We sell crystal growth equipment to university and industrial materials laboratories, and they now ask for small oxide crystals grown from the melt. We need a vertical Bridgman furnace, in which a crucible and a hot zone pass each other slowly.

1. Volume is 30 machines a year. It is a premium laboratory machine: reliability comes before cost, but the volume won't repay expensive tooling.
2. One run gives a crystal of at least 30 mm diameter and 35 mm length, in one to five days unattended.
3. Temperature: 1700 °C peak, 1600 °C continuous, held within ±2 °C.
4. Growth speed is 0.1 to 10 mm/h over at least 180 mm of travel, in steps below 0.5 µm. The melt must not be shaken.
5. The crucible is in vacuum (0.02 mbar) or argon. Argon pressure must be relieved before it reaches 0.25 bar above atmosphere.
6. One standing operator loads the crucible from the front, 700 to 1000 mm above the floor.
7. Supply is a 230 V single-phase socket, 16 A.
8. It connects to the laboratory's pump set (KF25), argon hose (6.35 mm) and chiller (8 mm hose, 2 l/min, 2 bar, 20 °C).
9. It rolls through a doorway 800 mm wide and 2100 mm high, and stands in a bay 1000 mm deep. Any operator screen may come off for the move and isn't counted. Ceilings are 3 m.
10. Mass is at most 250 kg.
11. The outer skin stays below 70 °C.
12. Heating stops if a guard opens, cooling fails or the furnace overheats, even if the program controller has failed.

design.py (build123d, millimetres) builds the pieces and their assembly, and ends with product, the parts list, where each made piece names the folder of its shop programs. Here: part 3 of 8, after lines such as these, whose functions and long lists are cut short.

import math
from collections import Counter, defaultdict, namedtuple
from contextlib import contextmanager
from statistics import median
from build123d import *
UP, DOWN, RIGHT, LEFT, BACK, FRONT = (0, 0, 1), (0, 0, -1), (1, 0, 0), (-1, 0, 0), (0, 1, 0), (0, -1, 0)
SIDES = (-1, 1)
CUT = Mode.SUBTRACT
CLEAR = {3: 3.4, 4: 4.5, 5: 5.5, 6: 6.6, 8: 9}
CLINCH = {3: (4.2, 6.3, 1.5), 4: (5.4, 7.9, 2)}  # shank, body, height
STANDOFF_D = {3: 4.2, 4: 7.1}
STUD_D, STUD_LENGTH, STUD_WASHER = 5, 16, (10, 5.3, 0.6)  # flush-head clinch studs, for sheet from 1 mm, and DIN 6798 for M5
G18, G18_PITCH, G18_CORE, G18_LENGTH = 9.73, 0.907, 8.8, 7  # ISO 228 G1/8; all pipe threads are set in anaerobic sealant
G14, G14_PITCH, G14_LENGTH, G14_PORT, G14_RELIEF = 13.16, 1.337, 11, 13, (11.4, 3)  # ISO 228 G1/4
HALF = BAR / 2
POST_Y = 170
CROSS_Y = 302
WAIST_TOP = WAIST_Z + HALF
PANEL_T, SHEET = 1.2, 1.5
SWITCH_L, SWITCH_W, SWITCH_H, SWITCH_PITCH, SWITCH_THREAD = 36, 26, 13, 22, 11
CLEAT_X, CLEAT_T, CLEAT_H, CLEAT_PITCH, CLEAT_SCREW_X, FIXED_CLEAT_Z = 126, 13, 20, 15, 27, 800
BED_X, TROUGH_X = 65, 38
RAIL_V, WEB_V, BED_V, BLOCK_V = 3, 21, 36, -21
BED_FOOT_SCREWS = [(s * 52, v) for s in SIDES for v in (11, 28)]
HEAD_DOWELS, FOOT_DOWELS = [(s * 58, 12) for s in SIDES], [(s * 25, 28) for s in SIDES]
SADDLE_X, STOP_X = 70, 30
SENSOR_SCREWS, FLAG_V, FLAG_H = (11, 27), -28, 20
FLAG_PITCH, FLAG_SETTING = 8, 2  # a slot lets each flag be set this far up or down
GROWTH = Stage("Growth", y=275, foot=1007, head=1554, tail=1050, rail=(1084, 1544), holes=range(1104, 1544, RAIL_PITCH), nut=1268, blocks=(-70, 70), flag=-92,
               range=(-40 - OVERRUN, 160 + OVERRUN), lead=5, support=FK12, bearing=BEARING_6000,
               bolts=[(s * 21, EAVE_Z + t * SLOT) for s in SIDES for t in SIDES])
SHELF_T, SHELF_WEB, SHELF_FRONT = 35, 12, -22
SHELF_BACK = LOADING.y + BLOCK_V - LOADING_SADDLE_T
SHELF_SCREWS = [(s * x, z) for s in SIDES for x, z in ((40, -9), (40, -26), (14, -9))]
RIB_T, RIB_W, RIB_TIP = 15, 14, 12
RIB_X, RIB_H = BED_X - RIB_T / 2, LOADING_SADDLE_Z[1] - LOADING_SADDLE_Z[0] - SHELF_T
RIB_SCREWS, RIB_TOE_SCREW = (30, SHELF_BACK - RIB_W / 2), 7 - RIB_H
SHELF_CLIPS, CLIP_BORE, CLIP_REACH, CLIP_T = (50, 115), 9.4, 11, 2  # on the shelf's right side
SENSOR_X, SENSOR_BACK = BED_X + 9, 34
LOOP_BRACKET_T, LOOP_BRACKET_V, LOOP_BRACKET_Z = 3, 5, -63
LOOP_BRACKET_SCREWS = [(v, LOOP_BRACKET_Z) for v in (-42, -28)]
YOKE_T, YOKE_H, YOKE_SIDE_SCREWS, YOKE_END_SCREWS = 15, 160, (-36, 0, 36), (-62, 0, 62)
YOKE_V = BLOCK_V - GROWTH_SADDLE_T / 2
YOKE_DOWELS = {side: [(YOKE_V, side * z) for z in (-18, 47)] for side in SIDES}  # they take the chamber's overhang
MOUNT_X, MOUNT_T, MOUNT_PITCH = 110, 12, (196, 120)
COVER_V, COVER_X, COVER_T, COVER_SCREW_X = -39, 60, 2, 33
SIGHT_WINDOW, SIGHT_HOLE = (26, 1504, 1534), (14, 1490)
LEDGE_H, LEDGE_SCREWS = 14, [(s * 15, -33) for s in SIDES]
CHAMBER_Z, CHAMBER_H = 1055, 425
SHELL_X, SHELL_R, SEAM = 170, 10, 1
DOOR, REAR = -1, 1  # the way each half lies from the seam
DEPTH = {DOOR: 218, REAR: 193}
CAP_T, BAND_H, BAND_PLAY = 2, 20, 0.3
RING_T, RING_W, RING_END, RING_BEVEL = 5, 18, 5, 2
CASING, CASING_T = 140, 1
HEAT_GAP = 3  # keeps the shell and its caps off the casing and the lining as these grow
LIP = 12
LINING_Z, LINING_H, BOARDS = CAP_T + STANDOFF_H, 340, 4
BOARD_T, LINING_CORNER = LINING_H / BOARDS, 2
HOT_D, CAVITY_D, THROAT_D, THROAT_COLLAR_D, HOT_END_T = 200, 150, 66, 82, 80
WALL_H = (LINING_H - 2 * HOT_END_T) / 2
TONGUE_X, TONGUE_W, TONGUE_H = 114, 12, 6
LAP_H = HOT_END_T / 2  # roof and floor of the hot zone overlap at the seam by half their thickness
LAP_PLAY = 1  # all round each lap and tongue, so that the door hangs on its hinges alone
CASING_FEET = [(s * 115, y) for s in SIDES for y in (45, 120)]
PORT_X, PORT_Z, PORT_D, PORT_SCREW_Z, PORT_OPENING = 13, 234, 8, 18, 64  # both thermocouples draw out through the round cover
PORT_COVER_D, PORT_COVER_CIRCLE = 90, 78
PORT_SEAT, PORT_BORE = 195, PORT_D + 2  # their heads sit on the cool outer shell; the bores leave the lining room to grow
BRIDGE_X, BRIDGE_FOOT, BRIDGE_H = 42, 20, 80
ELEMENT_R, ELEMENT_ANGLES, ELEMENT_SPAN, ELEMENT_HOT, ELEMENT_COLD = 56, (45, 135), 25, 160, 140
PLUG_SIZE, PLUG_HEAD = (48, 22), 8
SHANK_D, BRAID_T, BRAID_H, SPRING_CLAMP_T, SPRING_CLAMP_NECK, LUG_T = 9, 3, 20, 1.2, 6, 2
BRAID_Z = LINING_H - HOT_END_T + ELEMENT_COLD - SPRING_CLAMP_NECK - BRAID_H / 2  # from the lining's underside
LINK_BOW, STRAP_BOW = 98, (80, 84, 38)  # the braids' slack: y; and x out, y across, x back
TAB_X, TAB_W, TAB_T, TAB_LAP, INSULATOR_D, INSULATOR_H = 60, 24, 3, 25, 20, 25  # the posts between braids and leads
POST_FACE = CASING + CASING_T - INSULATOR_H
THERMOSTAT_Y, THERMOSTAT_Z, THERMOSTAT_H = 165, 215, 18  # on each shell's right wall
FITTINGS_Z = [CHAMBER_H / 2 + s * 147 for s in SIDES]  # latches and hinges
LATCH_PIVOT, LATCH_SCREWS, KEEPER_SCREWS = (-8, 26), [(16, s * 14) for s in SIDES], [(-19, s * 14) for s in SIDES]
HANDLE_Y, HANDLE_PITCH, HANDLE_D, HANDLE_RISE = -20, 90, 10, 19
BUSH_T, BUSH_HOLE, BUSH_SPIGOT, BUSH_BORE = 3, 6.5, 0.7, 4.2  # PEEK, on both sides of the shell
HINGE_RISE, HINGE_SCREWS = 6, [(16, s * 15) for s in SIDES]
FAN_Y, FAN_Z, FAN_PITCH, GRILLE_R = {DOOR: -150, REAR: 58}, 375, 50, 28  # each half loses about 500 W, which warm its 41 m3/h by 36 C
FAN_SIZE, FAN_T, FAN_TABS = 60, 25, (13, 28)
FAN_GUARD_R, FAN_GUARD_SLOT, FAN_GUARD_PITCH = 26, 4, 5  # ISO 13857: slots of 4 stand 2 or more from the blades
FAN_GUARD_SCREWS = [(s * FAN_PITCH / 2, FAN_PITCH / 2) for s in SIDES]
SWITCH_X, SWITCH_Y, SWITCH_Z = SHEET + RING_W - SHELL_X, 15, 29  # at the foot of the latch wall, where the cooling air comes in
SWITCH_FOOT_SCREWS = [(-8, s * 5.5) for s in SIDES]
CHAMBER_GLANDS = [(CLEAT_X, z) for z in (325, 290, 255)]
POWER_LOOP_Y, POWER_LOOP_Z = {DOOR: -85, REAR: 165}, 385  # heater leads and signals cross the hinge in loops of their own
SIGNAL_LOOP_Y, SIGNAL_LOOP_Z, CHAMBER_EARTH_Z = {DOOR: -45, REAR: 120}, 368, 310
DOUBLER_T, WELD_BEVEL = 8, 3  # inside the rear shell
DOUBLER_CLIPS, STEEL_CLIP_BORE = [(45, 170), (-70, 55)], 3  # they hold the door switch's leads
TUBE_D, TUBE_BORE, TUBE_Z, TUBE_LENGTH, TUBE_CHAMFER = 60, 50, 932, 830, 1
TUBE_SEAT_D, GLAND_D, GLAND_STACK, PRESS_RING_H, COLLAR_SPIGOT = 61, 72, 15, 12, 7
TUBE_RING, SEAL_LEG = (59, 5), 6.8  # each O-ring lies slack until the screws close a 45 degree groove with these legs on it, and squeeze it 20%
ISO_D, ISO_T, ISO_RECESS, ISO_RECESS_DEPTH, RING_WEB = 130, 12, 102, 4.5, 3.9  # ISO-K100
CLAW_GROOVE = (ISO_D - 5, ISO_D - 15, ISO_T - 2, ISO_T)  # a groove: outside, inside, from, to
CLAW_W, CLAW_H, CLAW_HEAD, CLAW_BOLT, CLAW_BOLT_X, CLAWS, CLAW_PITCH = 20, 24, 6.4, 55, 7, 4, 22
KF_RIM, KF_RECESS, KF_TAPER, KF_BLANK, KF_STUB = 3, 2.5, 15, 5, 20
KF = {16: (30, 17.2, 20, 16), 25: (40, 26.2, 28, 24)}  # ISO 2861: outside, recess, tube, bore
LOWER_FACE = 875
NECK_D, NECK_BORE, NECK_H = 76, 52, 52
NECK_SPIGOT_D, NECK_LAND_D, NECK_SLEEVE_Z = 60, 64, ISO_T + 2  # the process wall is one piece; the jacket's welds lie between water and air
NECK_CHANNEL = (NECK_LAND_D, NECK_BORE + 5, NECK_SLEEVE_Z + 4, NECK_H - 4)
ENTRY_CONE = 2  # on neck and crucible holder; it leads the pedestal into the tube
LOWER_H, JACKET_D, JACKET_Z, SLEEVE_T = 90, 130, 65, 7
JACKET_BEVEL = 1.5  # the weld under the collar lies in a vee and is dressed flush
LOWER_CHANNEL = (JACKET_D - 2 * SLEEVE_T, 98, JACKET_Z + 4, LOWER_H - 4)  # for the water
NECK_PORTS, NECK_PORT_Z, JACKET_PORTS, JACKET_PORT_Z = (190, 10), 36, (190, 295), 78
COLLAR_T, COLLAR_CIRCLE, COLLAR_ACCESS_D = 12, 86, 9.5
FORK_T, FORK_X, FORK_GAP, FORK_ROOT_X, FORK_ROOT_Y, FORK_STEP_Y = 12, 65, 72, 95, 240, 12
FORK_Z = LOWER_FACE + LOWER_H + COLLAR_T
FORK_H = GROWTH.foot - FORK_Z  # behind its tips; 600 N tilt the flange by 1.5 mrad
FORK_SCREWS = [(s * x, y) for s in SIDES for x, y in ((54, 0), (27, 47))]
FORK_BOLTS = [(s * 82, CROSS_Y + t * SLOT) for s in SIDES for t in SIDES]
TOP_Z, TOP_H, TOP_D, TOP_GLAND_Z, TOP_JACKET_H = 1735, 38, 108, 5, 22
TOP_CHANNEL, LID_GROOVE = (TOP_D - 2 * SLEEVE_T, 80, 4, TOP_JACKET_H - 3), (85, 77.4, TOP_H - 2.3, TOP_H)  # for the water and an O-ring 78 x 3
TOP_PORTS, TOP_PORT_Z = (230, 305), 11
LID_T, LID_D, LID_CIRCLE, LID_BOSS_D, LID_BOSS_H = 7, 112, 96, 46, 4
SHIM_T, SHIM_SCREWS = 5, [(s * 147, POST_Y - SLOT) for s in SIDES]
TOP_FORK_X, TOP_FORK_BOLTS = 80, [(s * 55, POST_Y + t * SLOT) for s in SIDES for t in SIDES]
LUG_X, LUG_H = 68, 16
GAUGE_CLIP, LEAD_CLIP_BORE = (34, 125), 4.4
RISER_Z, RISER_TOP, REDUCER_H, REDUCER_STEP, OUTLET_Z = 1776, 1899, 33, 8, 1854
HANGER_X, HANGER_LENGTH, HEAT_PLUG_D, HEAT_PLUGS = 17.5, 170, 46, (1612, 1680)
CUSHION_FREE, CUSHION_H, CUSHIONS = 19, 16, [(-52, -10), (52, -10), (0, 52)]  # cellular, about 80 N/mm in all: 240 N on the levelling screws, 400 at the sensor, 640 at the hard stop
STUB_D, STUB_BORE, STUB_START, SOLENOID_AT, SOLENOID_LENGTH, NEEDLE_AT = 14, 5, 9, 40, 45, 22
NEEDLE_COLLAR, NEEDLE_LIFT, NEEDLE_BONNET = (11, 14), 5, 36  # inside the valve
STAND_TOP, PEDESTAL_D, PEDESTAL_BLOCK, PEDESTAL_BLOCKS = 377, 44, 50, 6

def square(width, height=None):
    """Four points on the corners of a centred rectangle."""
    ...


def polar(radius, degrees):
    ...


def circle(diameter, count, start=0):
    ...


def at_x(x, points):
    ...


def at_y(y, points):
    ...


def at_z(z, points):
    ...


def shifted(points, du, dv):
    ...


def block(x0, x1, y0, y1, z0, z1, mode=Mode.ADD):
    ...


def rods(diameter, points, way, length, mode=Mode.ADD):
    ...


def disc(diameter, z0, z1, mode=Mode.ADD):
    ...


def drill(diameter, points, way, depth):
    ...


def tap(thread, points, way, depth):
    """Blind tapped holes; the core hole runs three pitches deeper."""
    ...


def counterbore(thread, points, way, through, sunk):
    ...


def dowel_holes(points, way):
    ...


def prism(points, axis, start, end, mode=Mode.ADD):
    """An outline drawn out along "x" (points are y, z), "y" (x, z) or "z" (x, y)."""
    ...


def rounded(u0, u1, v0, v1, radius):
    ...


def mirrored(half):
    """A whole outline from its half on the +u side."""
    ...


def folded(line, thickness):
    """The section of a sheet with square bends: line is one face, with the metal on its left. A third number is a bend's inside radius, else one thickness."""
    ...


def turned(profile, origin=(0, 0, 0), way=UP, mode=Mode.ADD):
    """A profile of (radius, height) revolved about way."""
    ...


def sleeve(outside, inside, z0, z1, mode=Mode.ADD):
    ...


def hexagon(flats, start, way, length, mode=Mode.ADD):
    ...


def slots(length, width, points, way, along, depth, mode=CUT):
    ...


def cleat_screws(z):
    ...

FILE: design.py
def make_shelf():
    """The origin is on the tube's axis, in the top face."""
    with BuildPart() as shelf:
        block(-BED_X, BED_X, SHELF_FRONT, SHELF_BACK, -SHELF_T, 0)
        slots(140, 70, [(0, -35, 0)], DOWN, BACK, SHELF_T)
        prism(rounded(-45, 45, 70, SHELF_BACK - 25, 10), "z", -SHELF_T, -SHELF_WEB, CUT)  # lightening pocket
        tap(6, at_y(SHELF_BACK, SHELF_SCREWS), FRONT, 14)
        drill(CLEAR[6], at_z(0, CUSHIONS), DOWN, SHELF_T)
        counterbore(5, [(s * RIB_X, y, 0) for s in SIDES for y in RIB_SCREWS], DOWN, SHELF_T, 5.5)
        tap(4, [(BED_X, y, -SHELF_T / 2) for y in SHELF_CLIPS], LEFT, 8)
    return shelf.part


def make_shelf_rib():
    """A post against the saddle and a strut from its foot to the shelf's tip; z = 0 is the shelf's underside."""
    post = SHELF_BACK - RIB_W
    with BuildPart() as rib:
        prism([(SHELF_BACK, 0), (SHELF_BACK, -RIB_H), (post, -RIB_H, 1), (post, 15 - RIB_H, 3.5), (42, -16, 8), (RIB_TIP, -16, 6), (RIB_TIP, 0), (55, 0), (post, 37 - RIB_H, 5), (post, 0)], "x", -RIB_T / 2, RIB_T / 2)
        drill(5, [(0, RIB_SCREWS[0], 0)], DOWN, 16)
        tap(5, [(0, RIB_SCREWS[1], 0)], DOWN, 13)
        drill(CLEAR[5], [(0, SHELF_BACK, RIB_TOE_SCREW)], FRONT, RIB_W)
    return rib.part


def make_yoke_cheek():
    """Reaches round the stage cover, from the saddle to the mount plate."""
    front = DEPTH[REAR] + MOUNT_T - GROWTH.y
    with BuildPart() as cheek:
        block(0, YOKE_T, front, BLOCK_V, -YOKE_H / 2, YOKE_H / 2)
        counterbore(6, [(YOKE_T, YOKE_V, z) for z in YOKE_SIDE_SCREWS], LEFT, YOKE_T, 7)
        tap(6, [(YOKE_T / 2, front, z) for z in YOKE_END_SCREWS], BACK, 17)
        dowel_holes(at_x(0, YOKE_DOWELS[1]), RIGHT)
        drill(5, at_x(0, LOOP_BRACKET_SCREWS), RIGHT, YOKE_T)
    return cheek.part


def make_loop_bracket():
    """On the right yoke cheek; it carries the moving cleat of the growth loop."""
    x = SADDLE_X + YOKE_T
    with BuildPart() as part:
        prism(folded([(CLEAT_X + CLEAT_SCREW_X + 9, LOOP_BRACKET_V), (x, LOOP_BRACKET_V), (x, LOOP_BRACKET_SCREWS[0][0] - 9)], LOOP_BRACKET_T), "z", LOOP_BRACKET_Z - 14, LOOP_BRACKET_Z + 14)
        drill(CLEAR[5], at_x(x, LOOP_BRACKET_SCREWS), RIGHT, LOOP_BRACKET_T)
        drill(CLINCH[4][0], at_y(LOOP_BRACKET_V, cleat_screws(LOOP_BRACKET_Z)), FRONT, LOOP_BRACKET_T)
    return part.part


def make_mount_plate():
    with BuildPart() as plate:
        prism(rounded(-MOUNT_X, MOUNT_X, -YOKE_H / 2, YOKE_H / 2, 4), "y", 0, MOUNT_T)
        counterbore(6, [(s * (SADDLE_X + YOKE_T / 2), 0, z) for s in SIDES for z in YOKE_END_SCREWS], BACK, MOUNT_T, 6.5)
        drill(CLEAR[8], at_y(0, square(*MOUNT_PITCH)), BACK, MOUNT_T)
    return plate.part


def make_cover_ledge():
    with BuildPart() as ledge:
        block(-42, 42, COVER_V, COVER_V + 12, 0, LEDGE_H)
        drill(4, at_z(0, LEDGE_SCREWS), UP, LEDGE_H)
        drill(4, [(s * COVER_SCREW_X, COVER_V, LEDGE_H / 2) for s in SIDES], BACK, 12)
    return ledge.part


def make_stage_cover():
    height = GROWTH.head - GROWTH.foot
    with BuildPart() as cover:
        prism(rounded(-COVER_X, COVER_X, 0.5, height - 0.5, 1), "y", COVER_V - COVER_T, COVER_V)
        drill(CLEAR[4], at_y(COVER_V, shifted(square(2 * COVER_SCREW_X, height - LEDGE_H), 0, height / 2)), FRONT, COVER_T)
        width, sill, top = SIGHT_WINDOW
        prism(rounded(-width / 2, width / 2, sill - GROWTH.foot, top - GROWTH.foot, 2), "y", COVER_V - COVER_T, COVER_V, CUT)
        drill(SIGHT_HOLE[0], [(0, COVER_V, SIGHT_HOLE[1] - GROWTH.foot)], FRONT, COVER_T)
    return cover.part


def make_limit_sensor():
    """Sits on the bed's side and looks forward at the flag."""
    with BuildPart() as sensor:
        prism(rounded(0, 18, -9, 9, 1.5), "y", 1, SENSOR_BACK)
        drill(CLEAR[3], [(0, v, 0) for v in SENSOR_SCREWS], RIGHT, 18)
    return sensor.part


def make_limit_flag():
    with BuildPart() as flag:
        prism(folded([(14, -1), (0, -1), (0, FLAG_V - 6)], SHEET), "z", -FLAG_H / 2, FLAG_H / 2)
        slots(FLAG_PITCH + 2 * FLAG_SETTING + CLEAR[3], CLEAR[3], [(0, FLAG_V, 0)], RIGHT, UP, SHEET)
    return flag.part


# ---------------------------------------------------------------- Heated chamber

def u_line(half, offset, lip_to=None):
    """The outer face of a U round one half of the chamber, offset from the shell's, as a line for folded()."""
    x, depth, inside = SHELL_X + offset, DEPTH[half] + offset, SHELL_R + offset - SHEET
    line = mirrored(([(lip_to, SEAM)] if lip_to else []) + [(x, SEAM), (x, depth, inside)])
    return [(half * p[0], half * p[1], *p[2:]) for p in line]


def cap_screws(half):
    edge = SHEET + RING_W / 2
    return [(s * x, half * y) for s in SIDES for x, y in ((SHELL_X - edge, 30), (SHELL_X - edge, DEPTH[half] - 70), (120, DEPTH[half] - edge))]


def switch_foot_screws(half):
    return shifted(SWITCH_FOOT_SCREWS, SWITCH_X, half * SWITCH_Y)


def hinge_screws(half):
    return [(half * y, z + dz) for z in FITTINGS_Z for y, dz in HINGE_SCREWS]


def latch_screws(half):
    return [(y, z + dz) for z in FITTINGS_Z for y, dz in (LATCH_SCREWS if half == REAR else KEEPER_SCREWS)]


def handle_screws():
    return [(HANDLE_Y, CHAMBER_H / 2 + s * HANDLE_PITCH / 2) for s in SIDES]


def port_cover_screws():
    return shifted(circle(PORT_COVER_CIRCLE, 3, 90), 0, PORT_Z)


def mount_screws():
    return shifted(square(*MOUNT_PITCH), 0, GROWTH.nut - CHAMBER_Z)


def shell(half):
    """The outer wall, with return flanges that close the air gap at the seam."""
    prism(folded(u_line(half, 0, CASING + CASING_T + HEAT_GAP), SHEET), "z", CAP_T, CHAMBER_H - CAP_T)
    block(SWITCH_X - SWITCH_H - 0.5, -CASING, 0, half * (SEAM + SHEET), 0, SWITCH_Z + SWITCH_L / 2 + 3, CUT)  # the door switch faces its magnet here
    drill(CLINCH[4][0], at_x(SHELL_X, hinge_screws(half)), LEFT, SHEET)
    drill(CLINCH[3][0], at_x(-SHELL_X, latch_screws(half)), RIGHT, SHEET)
    drill(CLEAR[4], at_x(SHELL_X, shifted(square(FAN_PITCH), FAN_Y[half], FAN_Z)), LEFT, SHEET)
    for y in range(-24, 25, 6):  # fan grille
        slots(2 * math.isqrt(GRILLE_R ** 2 - y ** 2), 4, [(SHELL_X, FAN_Y[half] + y, FAN_Z)], LEFT, UP, SHEET)
    drill(32.2, [(SHELL_X, POWER_LOOP_Y[half], POWER_LOOP_Z)], LEFT, SHEET)
    drill(20.2, [(SHELL_X, SIGNAL_LOOP_Y[half], SIGNAL_LOOP_Z)], LEFT, SHEET)
    drill(STUD_D, [(SHELL_X, SIGNAL_LOOP_Y[half], CHAMBER_EARTH_Z)], LEFT, SHEET)
    drill(CLEAR[4], [(SHELL_X, half * THERMOSTAT_Y, THERMOSTAT_Z)], LEFT, SHEET)


def make_door_shell():
    with BuildPart() as part:
        shell(DOOR)
        drill(BUSH_HOLE, at_x(-SHELL_X, handle_screws()), RIGHT, SHEET)
        drill(PORT_OPENING, [(0, -DEPTH[DOOR], PORT_Z)], BACK, SHEET)
        drill(CLINCH[4][0], at_y(-DEPTH[DOOR], port_cover_screws()), BACK, SHEET)
    return part.part


def make_rear_shell():
    with BuildPart() as part:
        shell(REAR)
        drill(CLEAR[8], at_y(DEPTH[REAR], mount_screws()), FRONT, SHEET)
        drill(16.2, at_y(DEPTH[REAR], CHAMBER_GLANDS), FRONT, SHEET)
    return part.part


def make_shell_frame(half):
    """Welded into each end of a shell; it takes the cap's screws. On the cap's side, z = 0, the weld lies in a bevel and is dressed flush."""
    x, depth = SHELL_X - SHEET, DEPTH[half] - SHEET
    with BuildPart() as frame:
        prism(mirrored([(x, half * depth, SHELL_R - SHEET), (x, half * RING_END), (x - RING_W, half * RING_END), (x - RING_W, half * (depth - RING_W), 4)]), "z", 0, RING_T)
        rim = [edge for edge in frame.edges().group_by(Axis.Z)[0] if abs(edge.center().X) > x - RING_W / 4 or abs(edge.center().Y) > depth - RING_W / 4]
        chamfer(rim, RING_BEVEL)
        drill(5, at_z(0, cap_screws(half)), UP, RING_T)
        drill(CLEAR[3], at_z(0, switch_foot_screws(half)), UP, RING_T)
    return frame.part


def make_doubler():
    """Welded between the rear frames; toward the shell the welds lie in bevels and are dressed flush."""
    with BuildPart() as plate:
        block(-MOUNT_X, MOUNT_X, -DOUBLER_T, 0, CAP_T + RING_T, CHAMBER_H - CAP_T - RING_T)
        chamfer(plate.edges().filter_by(Axis.X).group_by(Axis.Y)[-1], WELD_BEVEL)
        drill(8, at_y(0, mount_screws()), FRONT, DOUBLER_T)
        drill(4, at_y(0, DOUBLER_CLIPS), FRONT, DOUBLER_T)
    return plate.part


def cap_plate(half):
    x, depth = SHELL_X + BAND_PLAY, DEPTH[half] + BAND_PLAY
    prism(mirrored([(x, half * SEAM), (x, half * depth, SHELL_R + BAND_PLAY)]), "z", 0, CAP_T)
    disc(THROAT_COLLAR_D + 2 * HEAT_GAP, 0, CAP_T, CUT)
    drill(CLEAR[5], at_z(0, cap_screws(half)), UP, CAP_T)


def make_top_cap(half):
    with BuildPart() as cap:
        cap_plate(half)
    return cap.part


def make_bottom_cap(half):
    with BuildPart() as cap:
        cap_plate(half)
        drill(CLEAR[4], [(x, half * y, 0) for x, y in CASING_FEET], UP, CAP_T)
        drill(CLEAR[3], at_z(0, switch_foot_screws(half)), UP, CAP_T)
        slots(26, 5, [(x, half * (CASING + 17), 0) for x in range(-100, 101, 10)], UP, BACK, CAP_T)  # cooling air inlet
        slots(24, 5, [(4 - CASING, half * y, 0) for y in range(15, CASING, 10)], UP, RIGHT, CAP_T)  # and for the wall with the handle and latches
    return cap.part


def make_cap_band(half):
    with BuildPart() as band:
        prism(folded(u_line(half, BAND_PLAY + SHEET), SHEET), "z", 0, BAND_H)
    return band.part


def make_port_cover():
    with BuildPart() as cover:
        rods(PORT_COVER_D, [(0, 0, 0)], FRONT, SHEET)
        drill(CLEAR[4], at_y(0, circle(PORT_COVER_CIRCLE, 3, 90)), FRONT, SHEET)
    return cover.part


def ports(z):
    return [(s * PORT_X, z) for s in SIDES]


def port_screws(z):
    return shifted(square(2 * PORT_X, 2 * PORT_SCREW_Z), 0, z)


def casing_wall():
    """The inner wall; its lips keep the lining in. z = 0 is the lining's underside."""
    x = CASING + CASING_T
    prism(folded(mirrored([(x - LIP, SEAM), (x, SEAM), (x, x)]), CASING_T), "z", 0, LINING_H)


def make_casing():
    with BuildPart() as casing:
        casing_wall()
    return casing.part


def make_port_casing():
    with BuildPart() as casing:
        casing_wall()
        drill(PORT_BORE + 2, at_y(CASING, ports(PORT_Z - LINING_Z)), BACK, CASING_T)
    return casing.part


def make_port_bridge():
    """Behind the round cover. It carries the thermocouples' heads, screens them from the casing and leads their heat into the shell; the cooling air rises through it."""
    wall, back = SHEET - DEPTH[DOOR], -PORT_SEAT
    with BuildPart() as bridge:
        prism(folded(mirrored([(-BRIDGE_X - BRIDGE_FOOT, wall), (-BRIDGE_X, wall), (-BRIDGE_X, back)]), CAP_T), "z", -BRIDGE_H / 2, BRIDGE_H / 2)
        drill(PORT_BORE, at_y(back, ports(0)), BACK, CAP_T)
        drill(4, at_y(back, port_screws(0)), BACK, CAP_T)
    return bridge.part


def make_post_tab():
    """Welded on the casing's back; z = 0 is the post's axis."""
    with BuildPart() as tab:
        prism(rounded(-TAB_W / 2, TAB_W / 2, LINING_H - TAB_LAP - BRAID_Z, INSULATOR_D / 2, 3), "y", 0, TAB_T)
        drill(CLEAR[5], [(0, 0, 0)], BACK, TAB_T)
    return tab.part


def seam_groove(height):
    half = TONGUE_W / 2 + LAP_PLAY
    block(-TONGUE_X - half, -TONGUE_X + half, 0, TONGUE_H + LAP_PLAY, 0, height, CUT)


def make_casing_floor():
    x = CASING + CASING_T
    with BuildPart() as floor:
        prism(rounded(-x, x, SEAM, x, 2 * CASING_T), "z", -CASING_T, 0)
        disc(THROAT_D + 34, -CASING_T, 0, CUT)
        seam_groove(-CASING_T)
        drill(STANDOFF_D[4], at_z(0, CASING_FEET), DOWN, CASING_T)
    return floor.part


def backup_board():
    """A tongue on one side of the seam enters the other half's groove."""
    lip_x, lip_y = CASING - LIP, SEAM + 2 * CASING_T  # clear of the lip's bend
    prism(mirrored([(lip_x, 0), (lip_x, lip_y), (CASING, lip_y), (CASING, CASING, LINING_CORNER)]), "z", 0, BOARD_T)
    disc(HOT_D, 0, BOARD_T, CUT)
    block(TONGUE_X - TONGUE_W / 2, TONGUE_X + TONGUE_W / 2, -TONGUE_H, 0, 0, BOARD_T)
    seam_groove(BOARD_T)


def make_backup_board():
    with BuildPart() as board:
        backup_board()
    return board.part


def make_backup_port_board():
    with BuildPart() as board:
        backup_board()
        drill(PORT_BORE, at_y(0, ports(PORT_Z - LINING_Z - 2 * BOARD_T)), BACK, CASING)
    return board.part


def half_ring(outside, inside, height):
    sleeve(outside, inside, 0, height)
    block(-outside, outside, -outside, 0, 0, height, CUT)


def lapped_plan():
    with BuildSketch(mode=Mode.PRIVATE) as plan:
        Circle(HOT_D / 2)
        Circle(THROAT_D / 2, mode=CUT)
        Polygon((-HOT_D, 0), (-HOT_D, -HOT_D), (HOT_D, -HOT_D), (HOT_D, -TONGUE_H), (0, -TONGUE_H), (0, 0), align=None, mode=CUT)
    return plan.sketch


def lap_foot(side):
    """The inside corner of the rebate under the lap (side 1), or of the one that takes the other half's lap (-1)."""
    y, z = (0, LAP_H + LAP_PLAY) if side > 0 else (TONGUE_H + LAP_PLAY, LAP_H)
    return [(side * diameter / 2, y, z) for diameter in (THROAT_D, HOT_D)]


def lap_relief():
    """The inside corner of the step on the lap's top."""
    return [(diameter / 2, 0, HOT_END_T - LAP_PLAY) for diameter in (THROAT_D, HOT_D)]


def lapped_half_ring():
    """Its upper half reaches over the seam on one side, and makes room for the other half's lap on the other."""
    extrude(lapped_plan(), HOT_END_T)
    for side, corner, end in ((-1, lap_foot(-1), HOT_END_T), (1, lap_foot(1), 0), (1, lap_relief(), HOT_END_T)):
        _, y, z = corner[0]
        block(0, side * HOT_D, -HOT_D, y, z, end, CUT)

def make_hot_floor():
    """Its spigot screens the bottom cap from the tube, and the tube from the cooling air."""
    with BuildPart() as floor:
        lapped_half_ring()
        half_ring(THROAT_COLLAR_D, THROAT_D, -LINING_Z)
    return floor.part


def make_hot_wall():
    with BuildPart() as wall:
        half_ring(HOT_D, CAVITY_D, WALL_H)
    return wall.part


def make_hot_port_wall():
    with BuildPart() as wall:
        half_ring(HOT_D, CAVITY_D, WALL_H)
        drill(PORT_BORE, at_y(0, ports(PORT_Z - LINING_Z - HOT_END_T - WALL_H)), BACK, HOT_D)
    return wall.part


def make_hot_roof():
    with BuildPart() as roof:
        lapped_half_ring()
        for angle in ELEMENT_ANGLES:
            slots(*PLUG_SIZE, [polar(ELEMENT_R, angle)], UP, polar(1, angle + 90), HOT_END_T)
    return roof.part


def make_throat_collar():
    """Screens the terminals and the top cap from the tube."""
    with BuildPart() as collar:
        half_ring(THROAT_COLLAR_D, THROAT_D, CHAMBER_H - LINING_Z - LINING_H)
    return collar.part


def element_legs(z):
    return [(s * ELEMENT_SPAN / 2, 0, z) for s in SIDES]


def make_element_plug():
    """z = 0 is the roof's hot face, as for the element."""
    length, width = PLUG_SIZE
    with BuildPart() as plug:
        slots(length - 0.4, width - 0.4, [(0, 0, 0)], UP, RIGHT, HOT_END_T, Mode.ADD)
        slots(length + 6, width + 6, [(0, 0, HOT_END_T)], UP, RIGHT, PLUG_HEAD, Mode.ADD)
        drill(SHANK_D + 0.5, element_legs(0), UP, HOT_END_T + PLUG_HEAD)
    return plug.part


def make_heating_element():
    bend = ELEMENT_SPAN / 2 + 2 - ELEMENT_HOT
    with BuildPart() as element:
        with BuildSketch(Plane.XY.offset(bend)), Locations((ELEMENT_SPAN / 2, 0)):
            Circle(2)
        revolve(axis=Axis((0, 0, bend), BACK), revolution_arc=180)
        for leg in element_legs(0):
            turned([(0, bend), (2, bend), (2, -10), (SHANK_D / 2, 0), (SHANK_D / 2, ELEMENT_COLD), (0, ELEMENT_COLD)], leg)
    return element.part


def make_element_holder():
    with BuildPart() as holder:
        prism(rounded(-22, 22, -10, 10, 3), "z", 0, 12)
        drill(SHANK_D, element_legs(0), UP, 12)
    return holder.part


def make_element_terminal():
    """A slit spring clamp, with no screw to twist the element: its neck grips the bare shank, and its skirt presses the braid on. The braid leaves toward +x."""
    neck, skirt, wall = SHANK_D / 2, (SHANK_D + BRAID_T) / 2, SPRING_CLAMP_T
    edge, top = BRAID_H / 2, BRAID_H / 2 + SPRING_CLAMP_NECK
    with BuildPart() as terminal:
        turned([(skirt, -edge), (skirt + wall, -edge), (skirt + wall, edge + 0.5), (neck + wall, edge + 2), (neck + wall, top), (neck, top), (neck, edge + 1.5), (skirt, edge)])
        block(0, 2 * skirt, -BRAID_T, BRAID_T, -edge, top, CUT)
    return terminal.part


def shanks(side):
    """Two legs of a half's elements: side 1 gives the neighbours that the link joins, -1 those that take the straps."""
    leg = Vector(polar(ELEMENT_R, ELEMENT_ANGLES[0])) + polar(side * ELEMENT_SPAN / 2, ELEMENT_ANGLES[0] + 90)
    return [(s * leg.X, leg.Y) for s in SIDES]


def braid(line, wraps):
    """A slack braid on edge, with its ends wrapped round shanks."""
    prism(folded(line, BRAID_T), "z", -BRAID_H / 2, BRAID_H / 2)
    rods(SHANK_D + BRAID_T, at_z(-BRAID_H / 2, wraps), UP, BRAID_H)
    drill(SHANK_D, at_z(-BRAID_H / 2, wraps), UP, BRAID_H)


def make_element_link():
    x, y = shanks(1)[1]
    with BuildPart() as link:
        braid(mirrored([(x + BRAID_T / 2, y), (x + BRAID_T / 2, LINK_BOW, 25)]), shanks(1))
    return link.part


def make_element_strap():
    """From an outer shank to its post."""
    (x, y), (out, across, back) = shanks(-1)[1], STRAP_BOW
    start, eye = y - BRAID_T / 2, POST_FACE - BRAID_T
    with BuildPart() as strap:
        braid([(x, start), (out, start, 18), (out, across, 18), (back, across, 12), (back, eye, 12), (TAB_X + BRAID_H / 2, eye)], [(x, y)])
        drill(CLEAR[5], [(TAB_X, eye, 0)], BACK, BRAID_T)
    return strap.part


def insulator_threads():
    return [(0, 0, 0), (0, 0, INSULATOR_H - 9)]


def make_terminal_post():
    with BuildPart() as post:
        disc(INSULATOR_D, 0, INSULATOR_H)
        drill(5, insulator_threads(), UP, 9)
    return post.part


def make_shell_thermostat():
    """It drops the contactor when a shell grows hot for want of cooling air."""
    with BuildPart() as thermostat:
        hexagon(17, (0, 0, 0), UP, 8)
        disc(16, 8, THERMOSTAT_H)
        disc(4, 0, 6, CUT)
    return thermostat.part


def make_chamber_thermocouple():
    """z = 0 is the flange's seat; the junction stands 20 inside the cavity."""
    with BuildPart() as couple:
        disc(PORT_D, CAVITY_D / 2 - 20 - PORT_SEAT, 0)
        slots(48, 24, [(0, 0, 0)], UP, RIGHT, 3, Mode.ADD)
        disc(24, 3, 18)
        drill(CLEAR[4], [(s * PORT_SCREW_Z, 0, 0) for s in SIDES], UP, 3)
    return couple.part


def make_fan_guard():
    """Lies flat on a fan's intake, so that its lower edge passes between fan and casing; the notches are for the fan's tabs."""
    edge, (tabs_y, tabs_z) = FAN_SIZE / 2, FAN_TABS
    with BuildPart() as guard:
        prism(rounded(-edge, edge, -edge, edge, 4), "x", -CASING_T, 0)
        for y in range(1 - FAN_GUARD_R, FAN_GUARD_R, FAN_GUARD_PITCH):
            slots(2 * math.isqrt(FAN_GUARD_R ** 2 - y ** 2), FAN_GUARD_SLOT, [(0, y, 0)], LEFT, UP, CASING_T)
        for s in SIDES:
            block(-CASING_T, 0, s * (tabs_y - 6), s * (tabs_y + 6), s * (tabs_z - 2), s * edge, CUT)
        drill(CLEAR[4], at_x(0, FAN_GUARD_SCREWS), LEFT, CASING_T)
    return guard.part


def make_door_handle():
    with BuildPart() as handle:
        with BuildLine(Plane.XZ):
            FilletPolyline((0, -HANDLE_PITCH / 2), (-HANDLE_RISE, -HANDLE_PITCH / 2), (-HANDLE_RISE, HANDLE_PITCH / 2), (0, HANDLE_PITCH / 2), radius=10)
        with BuildSketch(Plane.YZ), Locations((0, -HANDLE_PITCH / 2)):
            Circle(HANDLE_D / 2)
        sweep()
        drill(4, [(0, 0, s * HANDLE_PITCH / 2) for s in SIDES], LEFT, 9)
    return handle.part


def make_handle_bush():
    """Keeps the handle and its screw off the warm shell."""
    with BuildPart() as bush:
        sleeve(HANDLE_D, BUSH_BORE, -BUSH_T, 0)
        sleeve(BUSH_HOLE - 0.3, BUSH_BORE, 0, BUSH_SPIGOT)
    return bush.part


def make_latch_base():
    """The origin is on the seam, in the shell's left face."""
    x, y = LATCH_PIVOT
    with BuildPart() as base:
        prism(rounded(4, y + 9, -18, 18, 4), "x", -2, 0)
        prism([(-2, y - 3), (x - 3, y - 3, 2.9), (x - 3, y + 3, 2.9), (-2, y + 3)], "z", -7.9, 7.9)
        rods(3, [(x, y, -10)], UP, 20)
        drill(CLEAR[3], at_x(0, LATCH_SCREWS), LEFT, 2)
    return base.part


def make_latch_lever():
    x, y = LATCH_PIVOT
    with BuildPart() as lever:
        prism([(-14, y + 6), (-14, -24, 8), (-17, -34), (-15, -34.5), (-12, -24.5, 10), (-12, -14), (-4.5, -14), (-4.5, -11), (-12, -11), (-12, y + 6)], "z", -10, 10)
        for side in SIDES:
            prism([(-12, -4), (-12, y + 6), (-6, y + 4), (-3.6, y + 1), (-3.6, 4)], "z", side * 8, side * 10)
        drill(3.1, [(x, y, -10)], UP, 20)
    return lever.part


def make_latch_keeper():
    with BuildPart() as keeper:
        prism(rounded(-28, -6, -18, 18, 4), "x", -2, 0)
        block(-9, -2, -11, -8, -10, 10)
        drill(CLEAR[3], at_x(0, KEEPER_SCREWS), LEFT, 2)
    return keeper.part


def make_door_switch():
    """The coded switch and its magnet have the same case; z = 0 is the face that is screwed on."""
    with BuildPart() as switch:
        prism(rounded(-SWITCH_L / 2, SWITCH_L / 2, -SWITCH_W / 2, SWITCH_W / 2, 2), "z", -SWITCH_H, 0)
        drill(4, [(s * SWITCH_PITCH / 2, 0, 0) for s in SIDES], DOWN, SWITCH_THREAD)
    return switch.part


def make_interlock_bracket():
    """Stands on a shell's lower frame, and screens the door switch or its magnet from the casing. The origin is the middle of their seat."""
    foot = CAP_T + RING_T - SWITCH_Z
    with BuildPart() as part:
        prism(folded([(-SWITCH_H, foot), (SHEET, foot), (SHEET, SWITCH_L / 2)], SHEET), "y", 1 - SWITCH_W / 2, SWITCH_W / 2 - 1)
        drill(CLEAR[4], [(0, 0, s * SWITCH_PITCH / 2) for s in SIDES], RIGHT, SHEET)
        drill(3, at_z(foot, SWITCH_FOOT_SCREWS), UP, SHEET)
    return part.part


# ---------------------------------------------------------------- Tube, flanges and gas path

def make_process_tube():
    with BuildPart() as tube:
        sleeve(TUBE_D, TUBE_BORE, 0, TUBE_LENGTH)
        chamfer(tube.edges().filter_by(GeomType.CIRCLE), TUBE_CHAMFER)
    return tube.part


def make_tube_cushion():
    with BuildPart() as washer:
        sleeve(TUBE_SEAT_D - 0.4, NECK_BORE, 0, 2)
    return washer.part


def water_ports(diameter, angles, z, wall):
    """G1/8 ports, each on a spot face 1 deep."""
    for angle in angles:
        mouth, inward = [(*polar(diameter / 2, angle), z)], polar(-1, angle)
        drill(16, mouth, inward, 1)
        drill(G18, mouth, inward, wall + 1)


def iso_flange(bore):
    """ISO-K100, sealing face down at z = 0, with its recess and claw groove."""
    r = ISO_D / 2
    turned([(bore / 2, ISO_RECESS_DEPTH), (ISO_RECESS / 2, ISO_RECESS_DEPTH), (ISO_RECESS / 2, 0), (r - 0.5, 0), (r, 0.5), (r, ISO_T), (bore / 2, ISO_T)])
    sleeve(*CLAW_GROOVE, CUT)


def make_lower_neck():
    """The gland's spigot passes through it, and is welded in the open recess."""
    with BuildPart() as neck:
        iso_flange(NECK_SPIGOT_D + 0.1)
    return neck.part


def collar_screws():
    return circle(COLLAR_CIRCLE, 6, 30)


def make_lower_gland():
    """z = 0 is the neck's sealing face."""
    land, neck_land, gland_floor = JACKET_D / 2 - SLEEVE_T - 0.05, NECK_LAND_D / 2 - 0.05, LOWER_H - COLLAR_SPIGOT - GLAND_STACK
    ledge, bore, foot = TUBE_Z - 2 - LOWER_FACE, NECK_BORE / 2, ISO_RECESS_DEPTH
    with BuildPart() as gland:
        turned([(bore + ENTRY_CONE, foot), (NECK_SPIGOT_D / 2, foot), (NECK_SPIGOT_D / 2, ISO_T), (neck_land, ISO_T), (neck_land, NECK_H), (NECK_D / 2, NECK_H), (NECK_D / 2, JACKET_Z, 1),
                (land, JACKET_Z), (land, LOWER_H - JACKET_BEVEL), (land - JACKET_BEVEL, LOWER_H), (GLAND_D / 2 + 0.5, LOWER_H), (GLAND_D / 2, LOWER_H - 1.5), (GLAND_D / 2, gland_floor),
                (TUBE_SEAT_D / 2, gland_floor), (TUBE_SEAT_D / 2, ledge), (bore, ledge), (bore, foot + ENTRY_CONE)])
        sleeve(*LOWER_CHANNEL, CUT)
        sleeve(*NECK_CHANNEL, CUT)
        tap(5, at_z(LOWER_H, collar_screws()), DOWN, 11)
    return gland.part


def make_neck_sleeve():
    with BuildPart() as ring:
        sleeve(NECK_D, NECK_LAND_D, 0, NECK_H - NECK_SLEEVE_Z)
        water_ports(NECK_D, NECK_PORTS, NECK_PORT_Z - NECK_SLEEVE_Z, SLEEVE_T)
    return ring.part


def make_lower_sleeve():
    with BuildPart() as ring:
        sleeve(JACKET_D, JACKET_D - 2 * SLEEVE_T, 0, LOWER_H - JACKET_Z)
        chamfer(ring.edges().group_by(Axis.Z)[-1].sort_by(SortBy.RADIUS)[0], JACKET_BEVEL)
        water_ports(JACKET_D, JACKET_PORTS, JACKET_PORT_Z - JACKET_Z, SLEEVE_T)
    return ring.part


def make_pressing_ring():
    """Its two cones wedge the O-rings onto the tube, against the gland's floor and the spigot."""
    bore, rim = TUBE_SEAT_D / 2, TUBE_D / 2 + SEAL_LEG - (GLAND_STACK - PRESS_RING_H) / 2
    with BuildPart() as ring:
        turned([(rim, 0), (GLAND_D / 2 - 0.1, 0), (GLAND_D / 2 - 0.1, PRESS_RING_H), (rim, PRESS_RING_H), (bore, PRESS_RING_H + bore - rim), (bore, rim - bore)])
    return ring.part


def make_lower_collar():
    with BuildPart() as collar:
        sleeve(JACKET_D, TUBE_SEAT_D, 0, COLLAR_T)
        sleeve(GLAND_D - 0.1, TUBE_SEAT_D, -COLLAR_SPIGOT, 0)
        counterbore(5, at_z(COLLAR_T, collar_screws()), DOWN, COLLAR_T, 5.5)
        drill(6, at_z(0, FORK_SCREWS), UP, COLLAR_T)
    return collar.part


def make_fork_spacer():
    with BuildPart() as spacer:
        prism(rounded(-FORK_ROOT_X, FORK_ROOT_X, FORK_ROOT_Y, CROSS_Y + HALF, 3), "z", 0, FORK_Z - WAIST_TOP)
        drill(CLEAR[6], at_z(0, FORK_BOLTS), UP, FORK_Z - WAIST_TOP)
    return spacer.part


def make_lower_fork():
    """Carries the lower flange at its tips and the growth stage at its root."""
    with BuildPart() as fork:
        prism(mirrored([(FORK_X, -FORK_STEP_Y, 2), (FORK_X, FORK_ROOT_Y, 10), (FORK_ROOT_X, FORK_ROOT_Y, 3), (FORK_ROOT_X, CROSS_Y + HALF, 3)]), "z", 0, FORK_H)
        block(-FORK_X, FORK_X, -FORK_X, FORK_STEP_Y, FORK_T, FORK_H, CUT)
        slots(2 * FORK_GAP, FORK_GAP, [(0, -FORK_GAP / 2, 0)], UP, BACK, FORK_H)
        counterbore(6, at_z(FORK_H, FORK_SCREWS), DOWN, FORK_H, FORK_H - FORK_T + 6.5)
        counterbore(6, at_z(FORK_H, FORK_BOLTS), DOWN, FORK_H, 9.5)
        drill(COLLAR_ACCESS_D, at_z(0, collar_screws()[:3]), UP, FORK_H)  # the gland's rear screws go in through these
        counterbore(6, at_z(0, shifted(BED_FOOT_SCREWS, 0, GROWTH.y)), UP, FORK_H, FORK_H - 10.5)
        counterbore(4, at_z(0, shifted(LEDGE_SCREWS, 0, GROWTH.y)), UP, FORK_H, FORK_H - 7.5)
        dowel_holes(at_z(FORK_H, shifted(FOOT_DOWELS, 0, GROWTH.y)), DOWN)
    return fork.part


def make_top_shim():
    with BuildPart() as shim:
        prism(rounded(-165, 165, POST_Y - HALF, POST_Y + HALF, 3), "z", 0, SHIM_T)
        drill(CLEAR[6], at_z(0, TOP_FORK_BOLTS + SHIM_SCREWS), UP, SHIM_T)
    return shim.part


def make_top_fork():
    with BuildPart() as fork:
        prism(rounded(-TOP_FORK_X, TOP_FORK_X, -15, POST_Y + HALF, 2), "z", 0, FORK_T)
        slots(2 * (TOP_D + 4), TOP_D + 4, [(0, -TOP_D / 2 - 2, 0)], UP, BACK, FORK_T)
        counterbore(6, at_z(FORK_T, TOP_FORK_BOLTS), DOWN, FORK_T, 5)
        drill(6, [(s * LUG_X, 0, 0) for s in SIDES], UP, FORK_T)
        drill(4, at_z(0, [GAUGE_CLIP]), UP, FORK_T)
    return fork.part


def make_top_gland():
    land = TOP_D / 2 - SLEEVE_T - 0.05
    with BuildPart() as gland:
        turned([(TUBE_SEAT_D / 2, 0), (land, 0), (land, TOP_JACKET_H), (TOP_D / 2, TOP_JACKET_H), (TOP_D / 2, TOP_H), (GLAND_D / 2 + 0.5, TOP_H), (GLAND_D / 2, TOP_H - 1.5),
                (GLAND_D / 2, TOP_GLAND_Z), (TUBE_SEAT_D / 2, TOP_GLAND_Z)])
        sleeve(*TOP_CHANNEL, CUT)
        sleeve(*LID_GROOVE, CUT)
        tap(5, at_z(TOP_H, circle(LID_CIRCLE, 6, 30)), DOWN, 9)
    return gland.part


def make_top_sleeve():
    with BuildPart() as ring:
        sleeve(TOP_D, TOP_D - 2 * SLEEVE_T, 0, TOP_JACKET_H)
        water_ports(TOP_D, TOP_PORTS, TOP_PORT_Z, SLEEVE_T)
    return ring.part


def make_top_lug():
    with BuildPart() as lug:
        prism(rounded(45, TOP_FORK_X, -11, 11, 2), "z", 0, LUG_H)
        disc(TOP_D, 0, LUG_H, CUT)
        counterbore(6, [(LUG_X, 0, LUG_H)], DOWN, LUG_H, 6.5)
    return lug.part


def make_top_lid():
    """Its long spigot presses the seals; the tube grows freely inside it."""
    spigot = TOP_H - TOP_GLAND_Z - GLAND_STACK
    with BuildPart() as lid:
        turned([(KF[25][3] / 2, -LID_BOSS_H), (LID_BOSS_D / 2, -LID_BOSS_H), (LID_BOSS_D / 2, 0), (TUBE_SEAT_D / 2, 0), (TUBE_SEAT_D / 2, -spigot), (GLAND_D / 2 - 0.05, -spigot), (GLAND_D / 2 - 0.05, 0), (LID_D / 2, 0),
                (LID_D / 2, LID_T - 0.5), (LID_D / 2 - 0.5, LID_T), (KF[25][3] / 2, LID_T)])
        disc(KF[25][2], RISER_Z - TOP_Z - TOP_H, LID_T, CUT)
        counterbore(5, at_z(LID_T, circle(LID_CIRCLE, 6, 30)), DOWN, LID_T, 2)
        tap(4, [(s * HANGER_X, 0, -LID_BOSS_H) for s in SIDES], UP, 6)
    return lid.part


def kf_back(size):
    """How far behind the face a KF flange's taper meets its tube."""
    outside, _, tube, _ = KF[size]
    return KF_RIM + (outside - tube) / 2 * math.tan(math.radians(KF_TAPER))


def kf_flange(size, face, way, reach, bore=None):
    """A KF flange whose face lies at z = face and looks along way (1 up, -1 down), with its tube as far as reach behind the face."""
    outside, recess, tube, usual_bore = KF[size]
    bore = usual_bore if bore is None else bore
    section = [(bore / 2, KF_RECESS), (recess / 2, KF_RECESS), (recess / 2, 0), (outside / 2, 0), (outside / 2, KF_RIM), (tube / 2, kf_back(size)), (tube / 2, reach), (bore / 2, reach)]
    turned([(r, face - way * depth) for r, depth in section])


def make_weld_flange():
    """KF25 with a short stub; z = 0 is its face."""
    with BuildPart() as flange:
        kf_flange(25, 0, 1, KF_STUB)
    return flange.part


def make_riser():
    with BuildPart() as riser:
        sleeve(*KF[25][2:], 0, RISER_TOP - KF_STUB - RISER_Z)
        drill(STUB_D, [(0, 0, OUTLET_Z - RISER_Z)], LEFT, 20)
        drill(STUB_D, [(0, 0, OUTLET_Z - RISER_Z)], BACK, 20)  # for the relief valve
    return riser.part


def make_reducer():
    with BuildPart() as reducer:
        kf_flange(25, 0, -1, REDUCER_STEP, KF[16][3])
        kf_flange(16, REDUCER_H, 1, REDUCER_H - REDUCER_STEP)
    return reducer.part


def make_blank_flange():
    outside, recess, _, _ = KF[25]
    with BuildPart() as blank:
        turned([(0, 0), (outside / 2, 0), (outside / 2, KF_RIM), (outside / 2 - (KF_BLANK - KF_RIM) / math.tan(math.radians(KF_TAPER)), KF_BLANK), (0, KF_BLANK)])
        disc(recess, 0, KF_RECESS, CUT)
    return blank.part


def make_centring_ring(lip, web, bore):
    with BuildPart() as ring:
        sleeve(lip, bore, -RING_WEB / 2 - 2, RING_WEB / 2 + 2)
        sleeve(web, bore, -RING_WEB / 2, RING_WEB / 2)
    return ring.part


def make_outer_ring():
    """Keeps the closure's O-ring in under pressure from inside."""
    with BuildPart() as ring:
        sleeve(126, 118, -RING_WEB / 2, RING_WEB / 2)
    return ring.part


def make_clamp_jaw(size):
    """Half of a hinged KF clamp: the hinge at -x, the fork for the swing bolt at +x."""
    outside, _, tube, _ = KF[size]
    r, slope = outside / 2 + 6, math.tan(math.radians(15))
    flank = [(radius, 3 + RING_WEB / 2 + (outside / 2 - radius) * slope) for radius in (tube / 2, outside / 2 + 2.2)]
    with BuildPart() as jaw:
        turned([(tube / 2 + 1.5, -8.5), (r, -8.5, 3), (r, 8.5, 3), (tube / 2 + 1.5, 8.5)])
        turned(flank + [(radius, -z) for radius, z in reversed(flank)], mode=CUT)
        block(-r, r, -r, 1, -9, 9, CUT)
        prism([(3 - r, 0), (-r - 12, 0), (-r - 12, 11, 6), (5 - r, 11)], "z", -7, 7)
        prism([(r - 3, 2), (r + 13, 2), (r + 13, 10, 2), (r - 5, 10)], "z", -7, 7)
        block(r + 3.5, r + 13, 0, 10, -2.6, 2.6, CUT)
        block(-r - 12, -r - 2, 2, 11, -2, 2, CUT)  # the hinge's slot and rivet
        rods(4, [(-r - 6, 5, -8)], UP, 16)
    return jaw.part


def make_clamp_bolt():
    """The swing bolt with its wing nut."""
    with BuildPart() as bolt:
        turned([(0, -14), (4.5, -14), (4.5, -10), (2.5, -10), (2.5, 10), (5.5, 10), (4, 19), (0, 19)], way=FRONT)
        prism([(-y, z) for z, y in mirrored([(4, 12), (13, 19), (12, 27), (7, 27), (2, 18)])], "x", -1.2, 1.2)
    return bolt.part


def make_claw_jaw(bore):
    """One jaw of an ISO-K double claw. The flanges' rim lies at x = 0 and their seal at z = 0; the nose enters the claw groove, and the heels meet behind the bolt."""
    back, floor = RING_WEB / 2 + ISO_T + 0.5, RING_WEB / 2 + CLAW_GROOVE[2]
    with BuildPart() as claw:
        prism([(-7, floor), (-4, floor), (-4, back), (1, back), (1, 2), (14, 2), (14, 0), (18, 0), (18, CLAW_H, 2), (-3, CLAW_H), (-7, CLAW_H - 4)], "y", -CLAW_W / 2, CLAW_W / 2)
        drill(bore, [(CLAW_BOLT_X, 0, 0)], UP, CLAW_H)
    return claw.part


def make_claw_bolt():
    with BuildPart() as bolt:
        rods(10, [(CLAW_BOLT_X, 0, -CLAW_H)], UP, CLAW_BOLT)
        hexagon(16, (CLAW_BOLT_X, 0, -CLAW_H), DOWN, CLAW_HEAD)
    return bolt.part


def make_relief_valve():
    """A sprung poppet that is tight under vacuum; it vents to the rear, whatever the other valves do"""
    with BuildPart() as valve:
        disc(G18, -G18_LENGTH, 0)
        hexagon(14, (0, 0, 0), UP, 16)
        turned([(0, 16), (6.5, 16), (6.5, 24, 1), (0, 24)])
        disc(STUB_BORE, -G18_LENGTH, 4, CUT)
        disc(9, 18, 24, CUT)
    return valve.part


def make_vacuum_gauge():
    with BuildPart() as gauge:
        kf_flange(16, 0, -1, 15)
        prism(rounded(-21, 21, -16, 16, 3), "z", 15, 71)
        block(-13, 13, -16, -15, 41, 59, CUT)
    return gauge.part


def make_gauge_display():
    with BuildPart() as display:
        block(-13, 13, -16, -15, 41, 59)
    return display.part


def make_gauge_cap():
    with BuildPart() as cap:
        prism(rounded(-21, 21, -16, 16, 3), "z", 71, 91)
        chamfer(cap.edges().group_by(Axis.Z)[-1], 1.5)
    return cap.part


def make_gauge_plug():
    with BuildPart() as plug:
        prism(mirrored([(12, 91), (12, 96), (16, 96), (16, 103, 2), (11, 107), (10, 132, 3)]), "y", -7, 7)
        drill(3.5, [(s * 6, -7, 121) for s in SIDES], BACK, 2)  # the hood's sunk screws
    return plug.part


def make_hanger_rod():
    with BuildPart() as rod:
        disc(4, -HANGER_LENGTH, 0)
        disc(1, -9, 0, CUT)  # vents the blind hole in the lid
        drill(1, [(-2, 0, -8)], RIGHT, 4)
    return rod.part


def make_heat_plug():
    with BuildPart() as plug:
        sleeve(HEAT_PLUG_D, 10, 0, PEDESTAL_BLOCK)
        drill(CLEAR[4], [(s * HANGER_X, 0, 0) for s in SIDES], UP, PEDESTAL_BLOCK)
    return plug.part


def make_water_fitting():
    """Push-in, G1/8 to 8 mm hose."""
    with BuildPart() as fitting:
        disc(G18, -5.5, 0)
        hexagon(13, (0, 0, 0), UP, 8)
        turned([(0, 8), (6.4, 8), (6.4, 19), (5, 19), (5, 21), (7.5, 21), (7.5, 23), (0, 23)])
        disc(5.5, -5.5, 23, CUT)
        disc(8, 6, 23, CUT)
    return fitting.part


def make_valve_stub():
    """Along z from the pipe's axis."""
    with BuildPart() as stub:
        sleeve(STUB_D, STUB_BORE, STUB_START, SOLENOID_AT)
        sleeve(G14, STUB_BORE, SOLENOID_AT, SOLENOID_AT + G14_LENGTH)
        sleeve(G14, G14_RELIEF[0], SOLENOID_AT, SOLENOID_AT + G14_RELIEF[1], CUT)
    return stub.part


def solenoid_ports():
    return [(0, 0, 0), (SOLENOID_LENGTH - G14_PORT, 0, 0)]


def make_solenoid_body():
    """Gas runs along x."""
    with BuildPart() as body:
        prism(rounded(-14, 14, -16, 16, 2), "x", 0, SOLENOID_LENGTH)
        drill(4, [(0, 0, 0)], RIGHT, SOLENOID_LENGTH)
        drill(G14, solenoid_ports(), RIGHT, G14_PORT)
        drill(3.3, [(8, 14, s * 10) for s in SIDES], FRONT, 6)  # its own mounting holes, which stay free
    return body.part


def make_solenoid_coil():
    with BuildPart() as coil:
        rods(16, [(0, -14, 0)], FRONT, 60)
        prism(rounded(-18, 18, -20, 20, 6), "y", -68, -24)
        prism(rounded(-15, 15, -66, -36, 4), "z", -58, -20)  # EN 175301-803 form A plug
        rods(6, [(0, -51, -58)], DOWN, 1.5)  # its centre screw
    return coil.part


def make_needle_body():
    """Gas runs along x, from the G1/4 nipple to a barb for 6.35 hose."""
    with BuildPart() as body:
        rods(G14, [(0, 0, 0)], LEFT, G14_LENGTH)
        hexagon(16, (0, 0, 0), RIGHT, 8)
        prism(rounded(-10, 10, -10, 10, 2), "x", 8, 36)
        hexagon(16, (36, 0, 0), RIGHT, 12)
        turned([(0, 48), (3.4, 48), (3.4, 55), (4.2, 55), (3.4, 61), (4.2, 61), (3.4, 67), (4.2, 67), (3, 73), (0, 73)], way=RIGHT)
        rods(14, [(NEEDLE_AT, 10, 0)], BACK, 14)
        hexagon(15, (NEEDLE_AT, NEEDLE_BONNET, 0), FRONT, 12)
        drill(4, [(-G14_LENGTH, 0, 0)], RIGHT, G14_LENGTH + 73)
        drill(6, [(NEEDLE_AT, -3, 0)], BACK, 40)
        drill(9.4, [(NEEDLE_AT, NEEDLE_COLLAR[1] + NEEDLE_LIFT, 0)], FRONT, NEEDLE_LIFT + 4)
    return body.part


def make_needle_stem():
    """Its collar meets the back seat when the valve is wide open."""
    near, far = NEEDLE_COLLAR
    with BuildPart() as stem:
        turned([(0, -3), (3, -3), (3, near), (4.5, near), (4.5, far), (3, far), (3, 58), (5, 58), (5, 70, 1), (0, 70)], way=BACK)
        turned([(0, -25), (2.8, -25, 1), (2.8, 25, 1), (0, 25)], (0, 64, 0))
    return stem.part
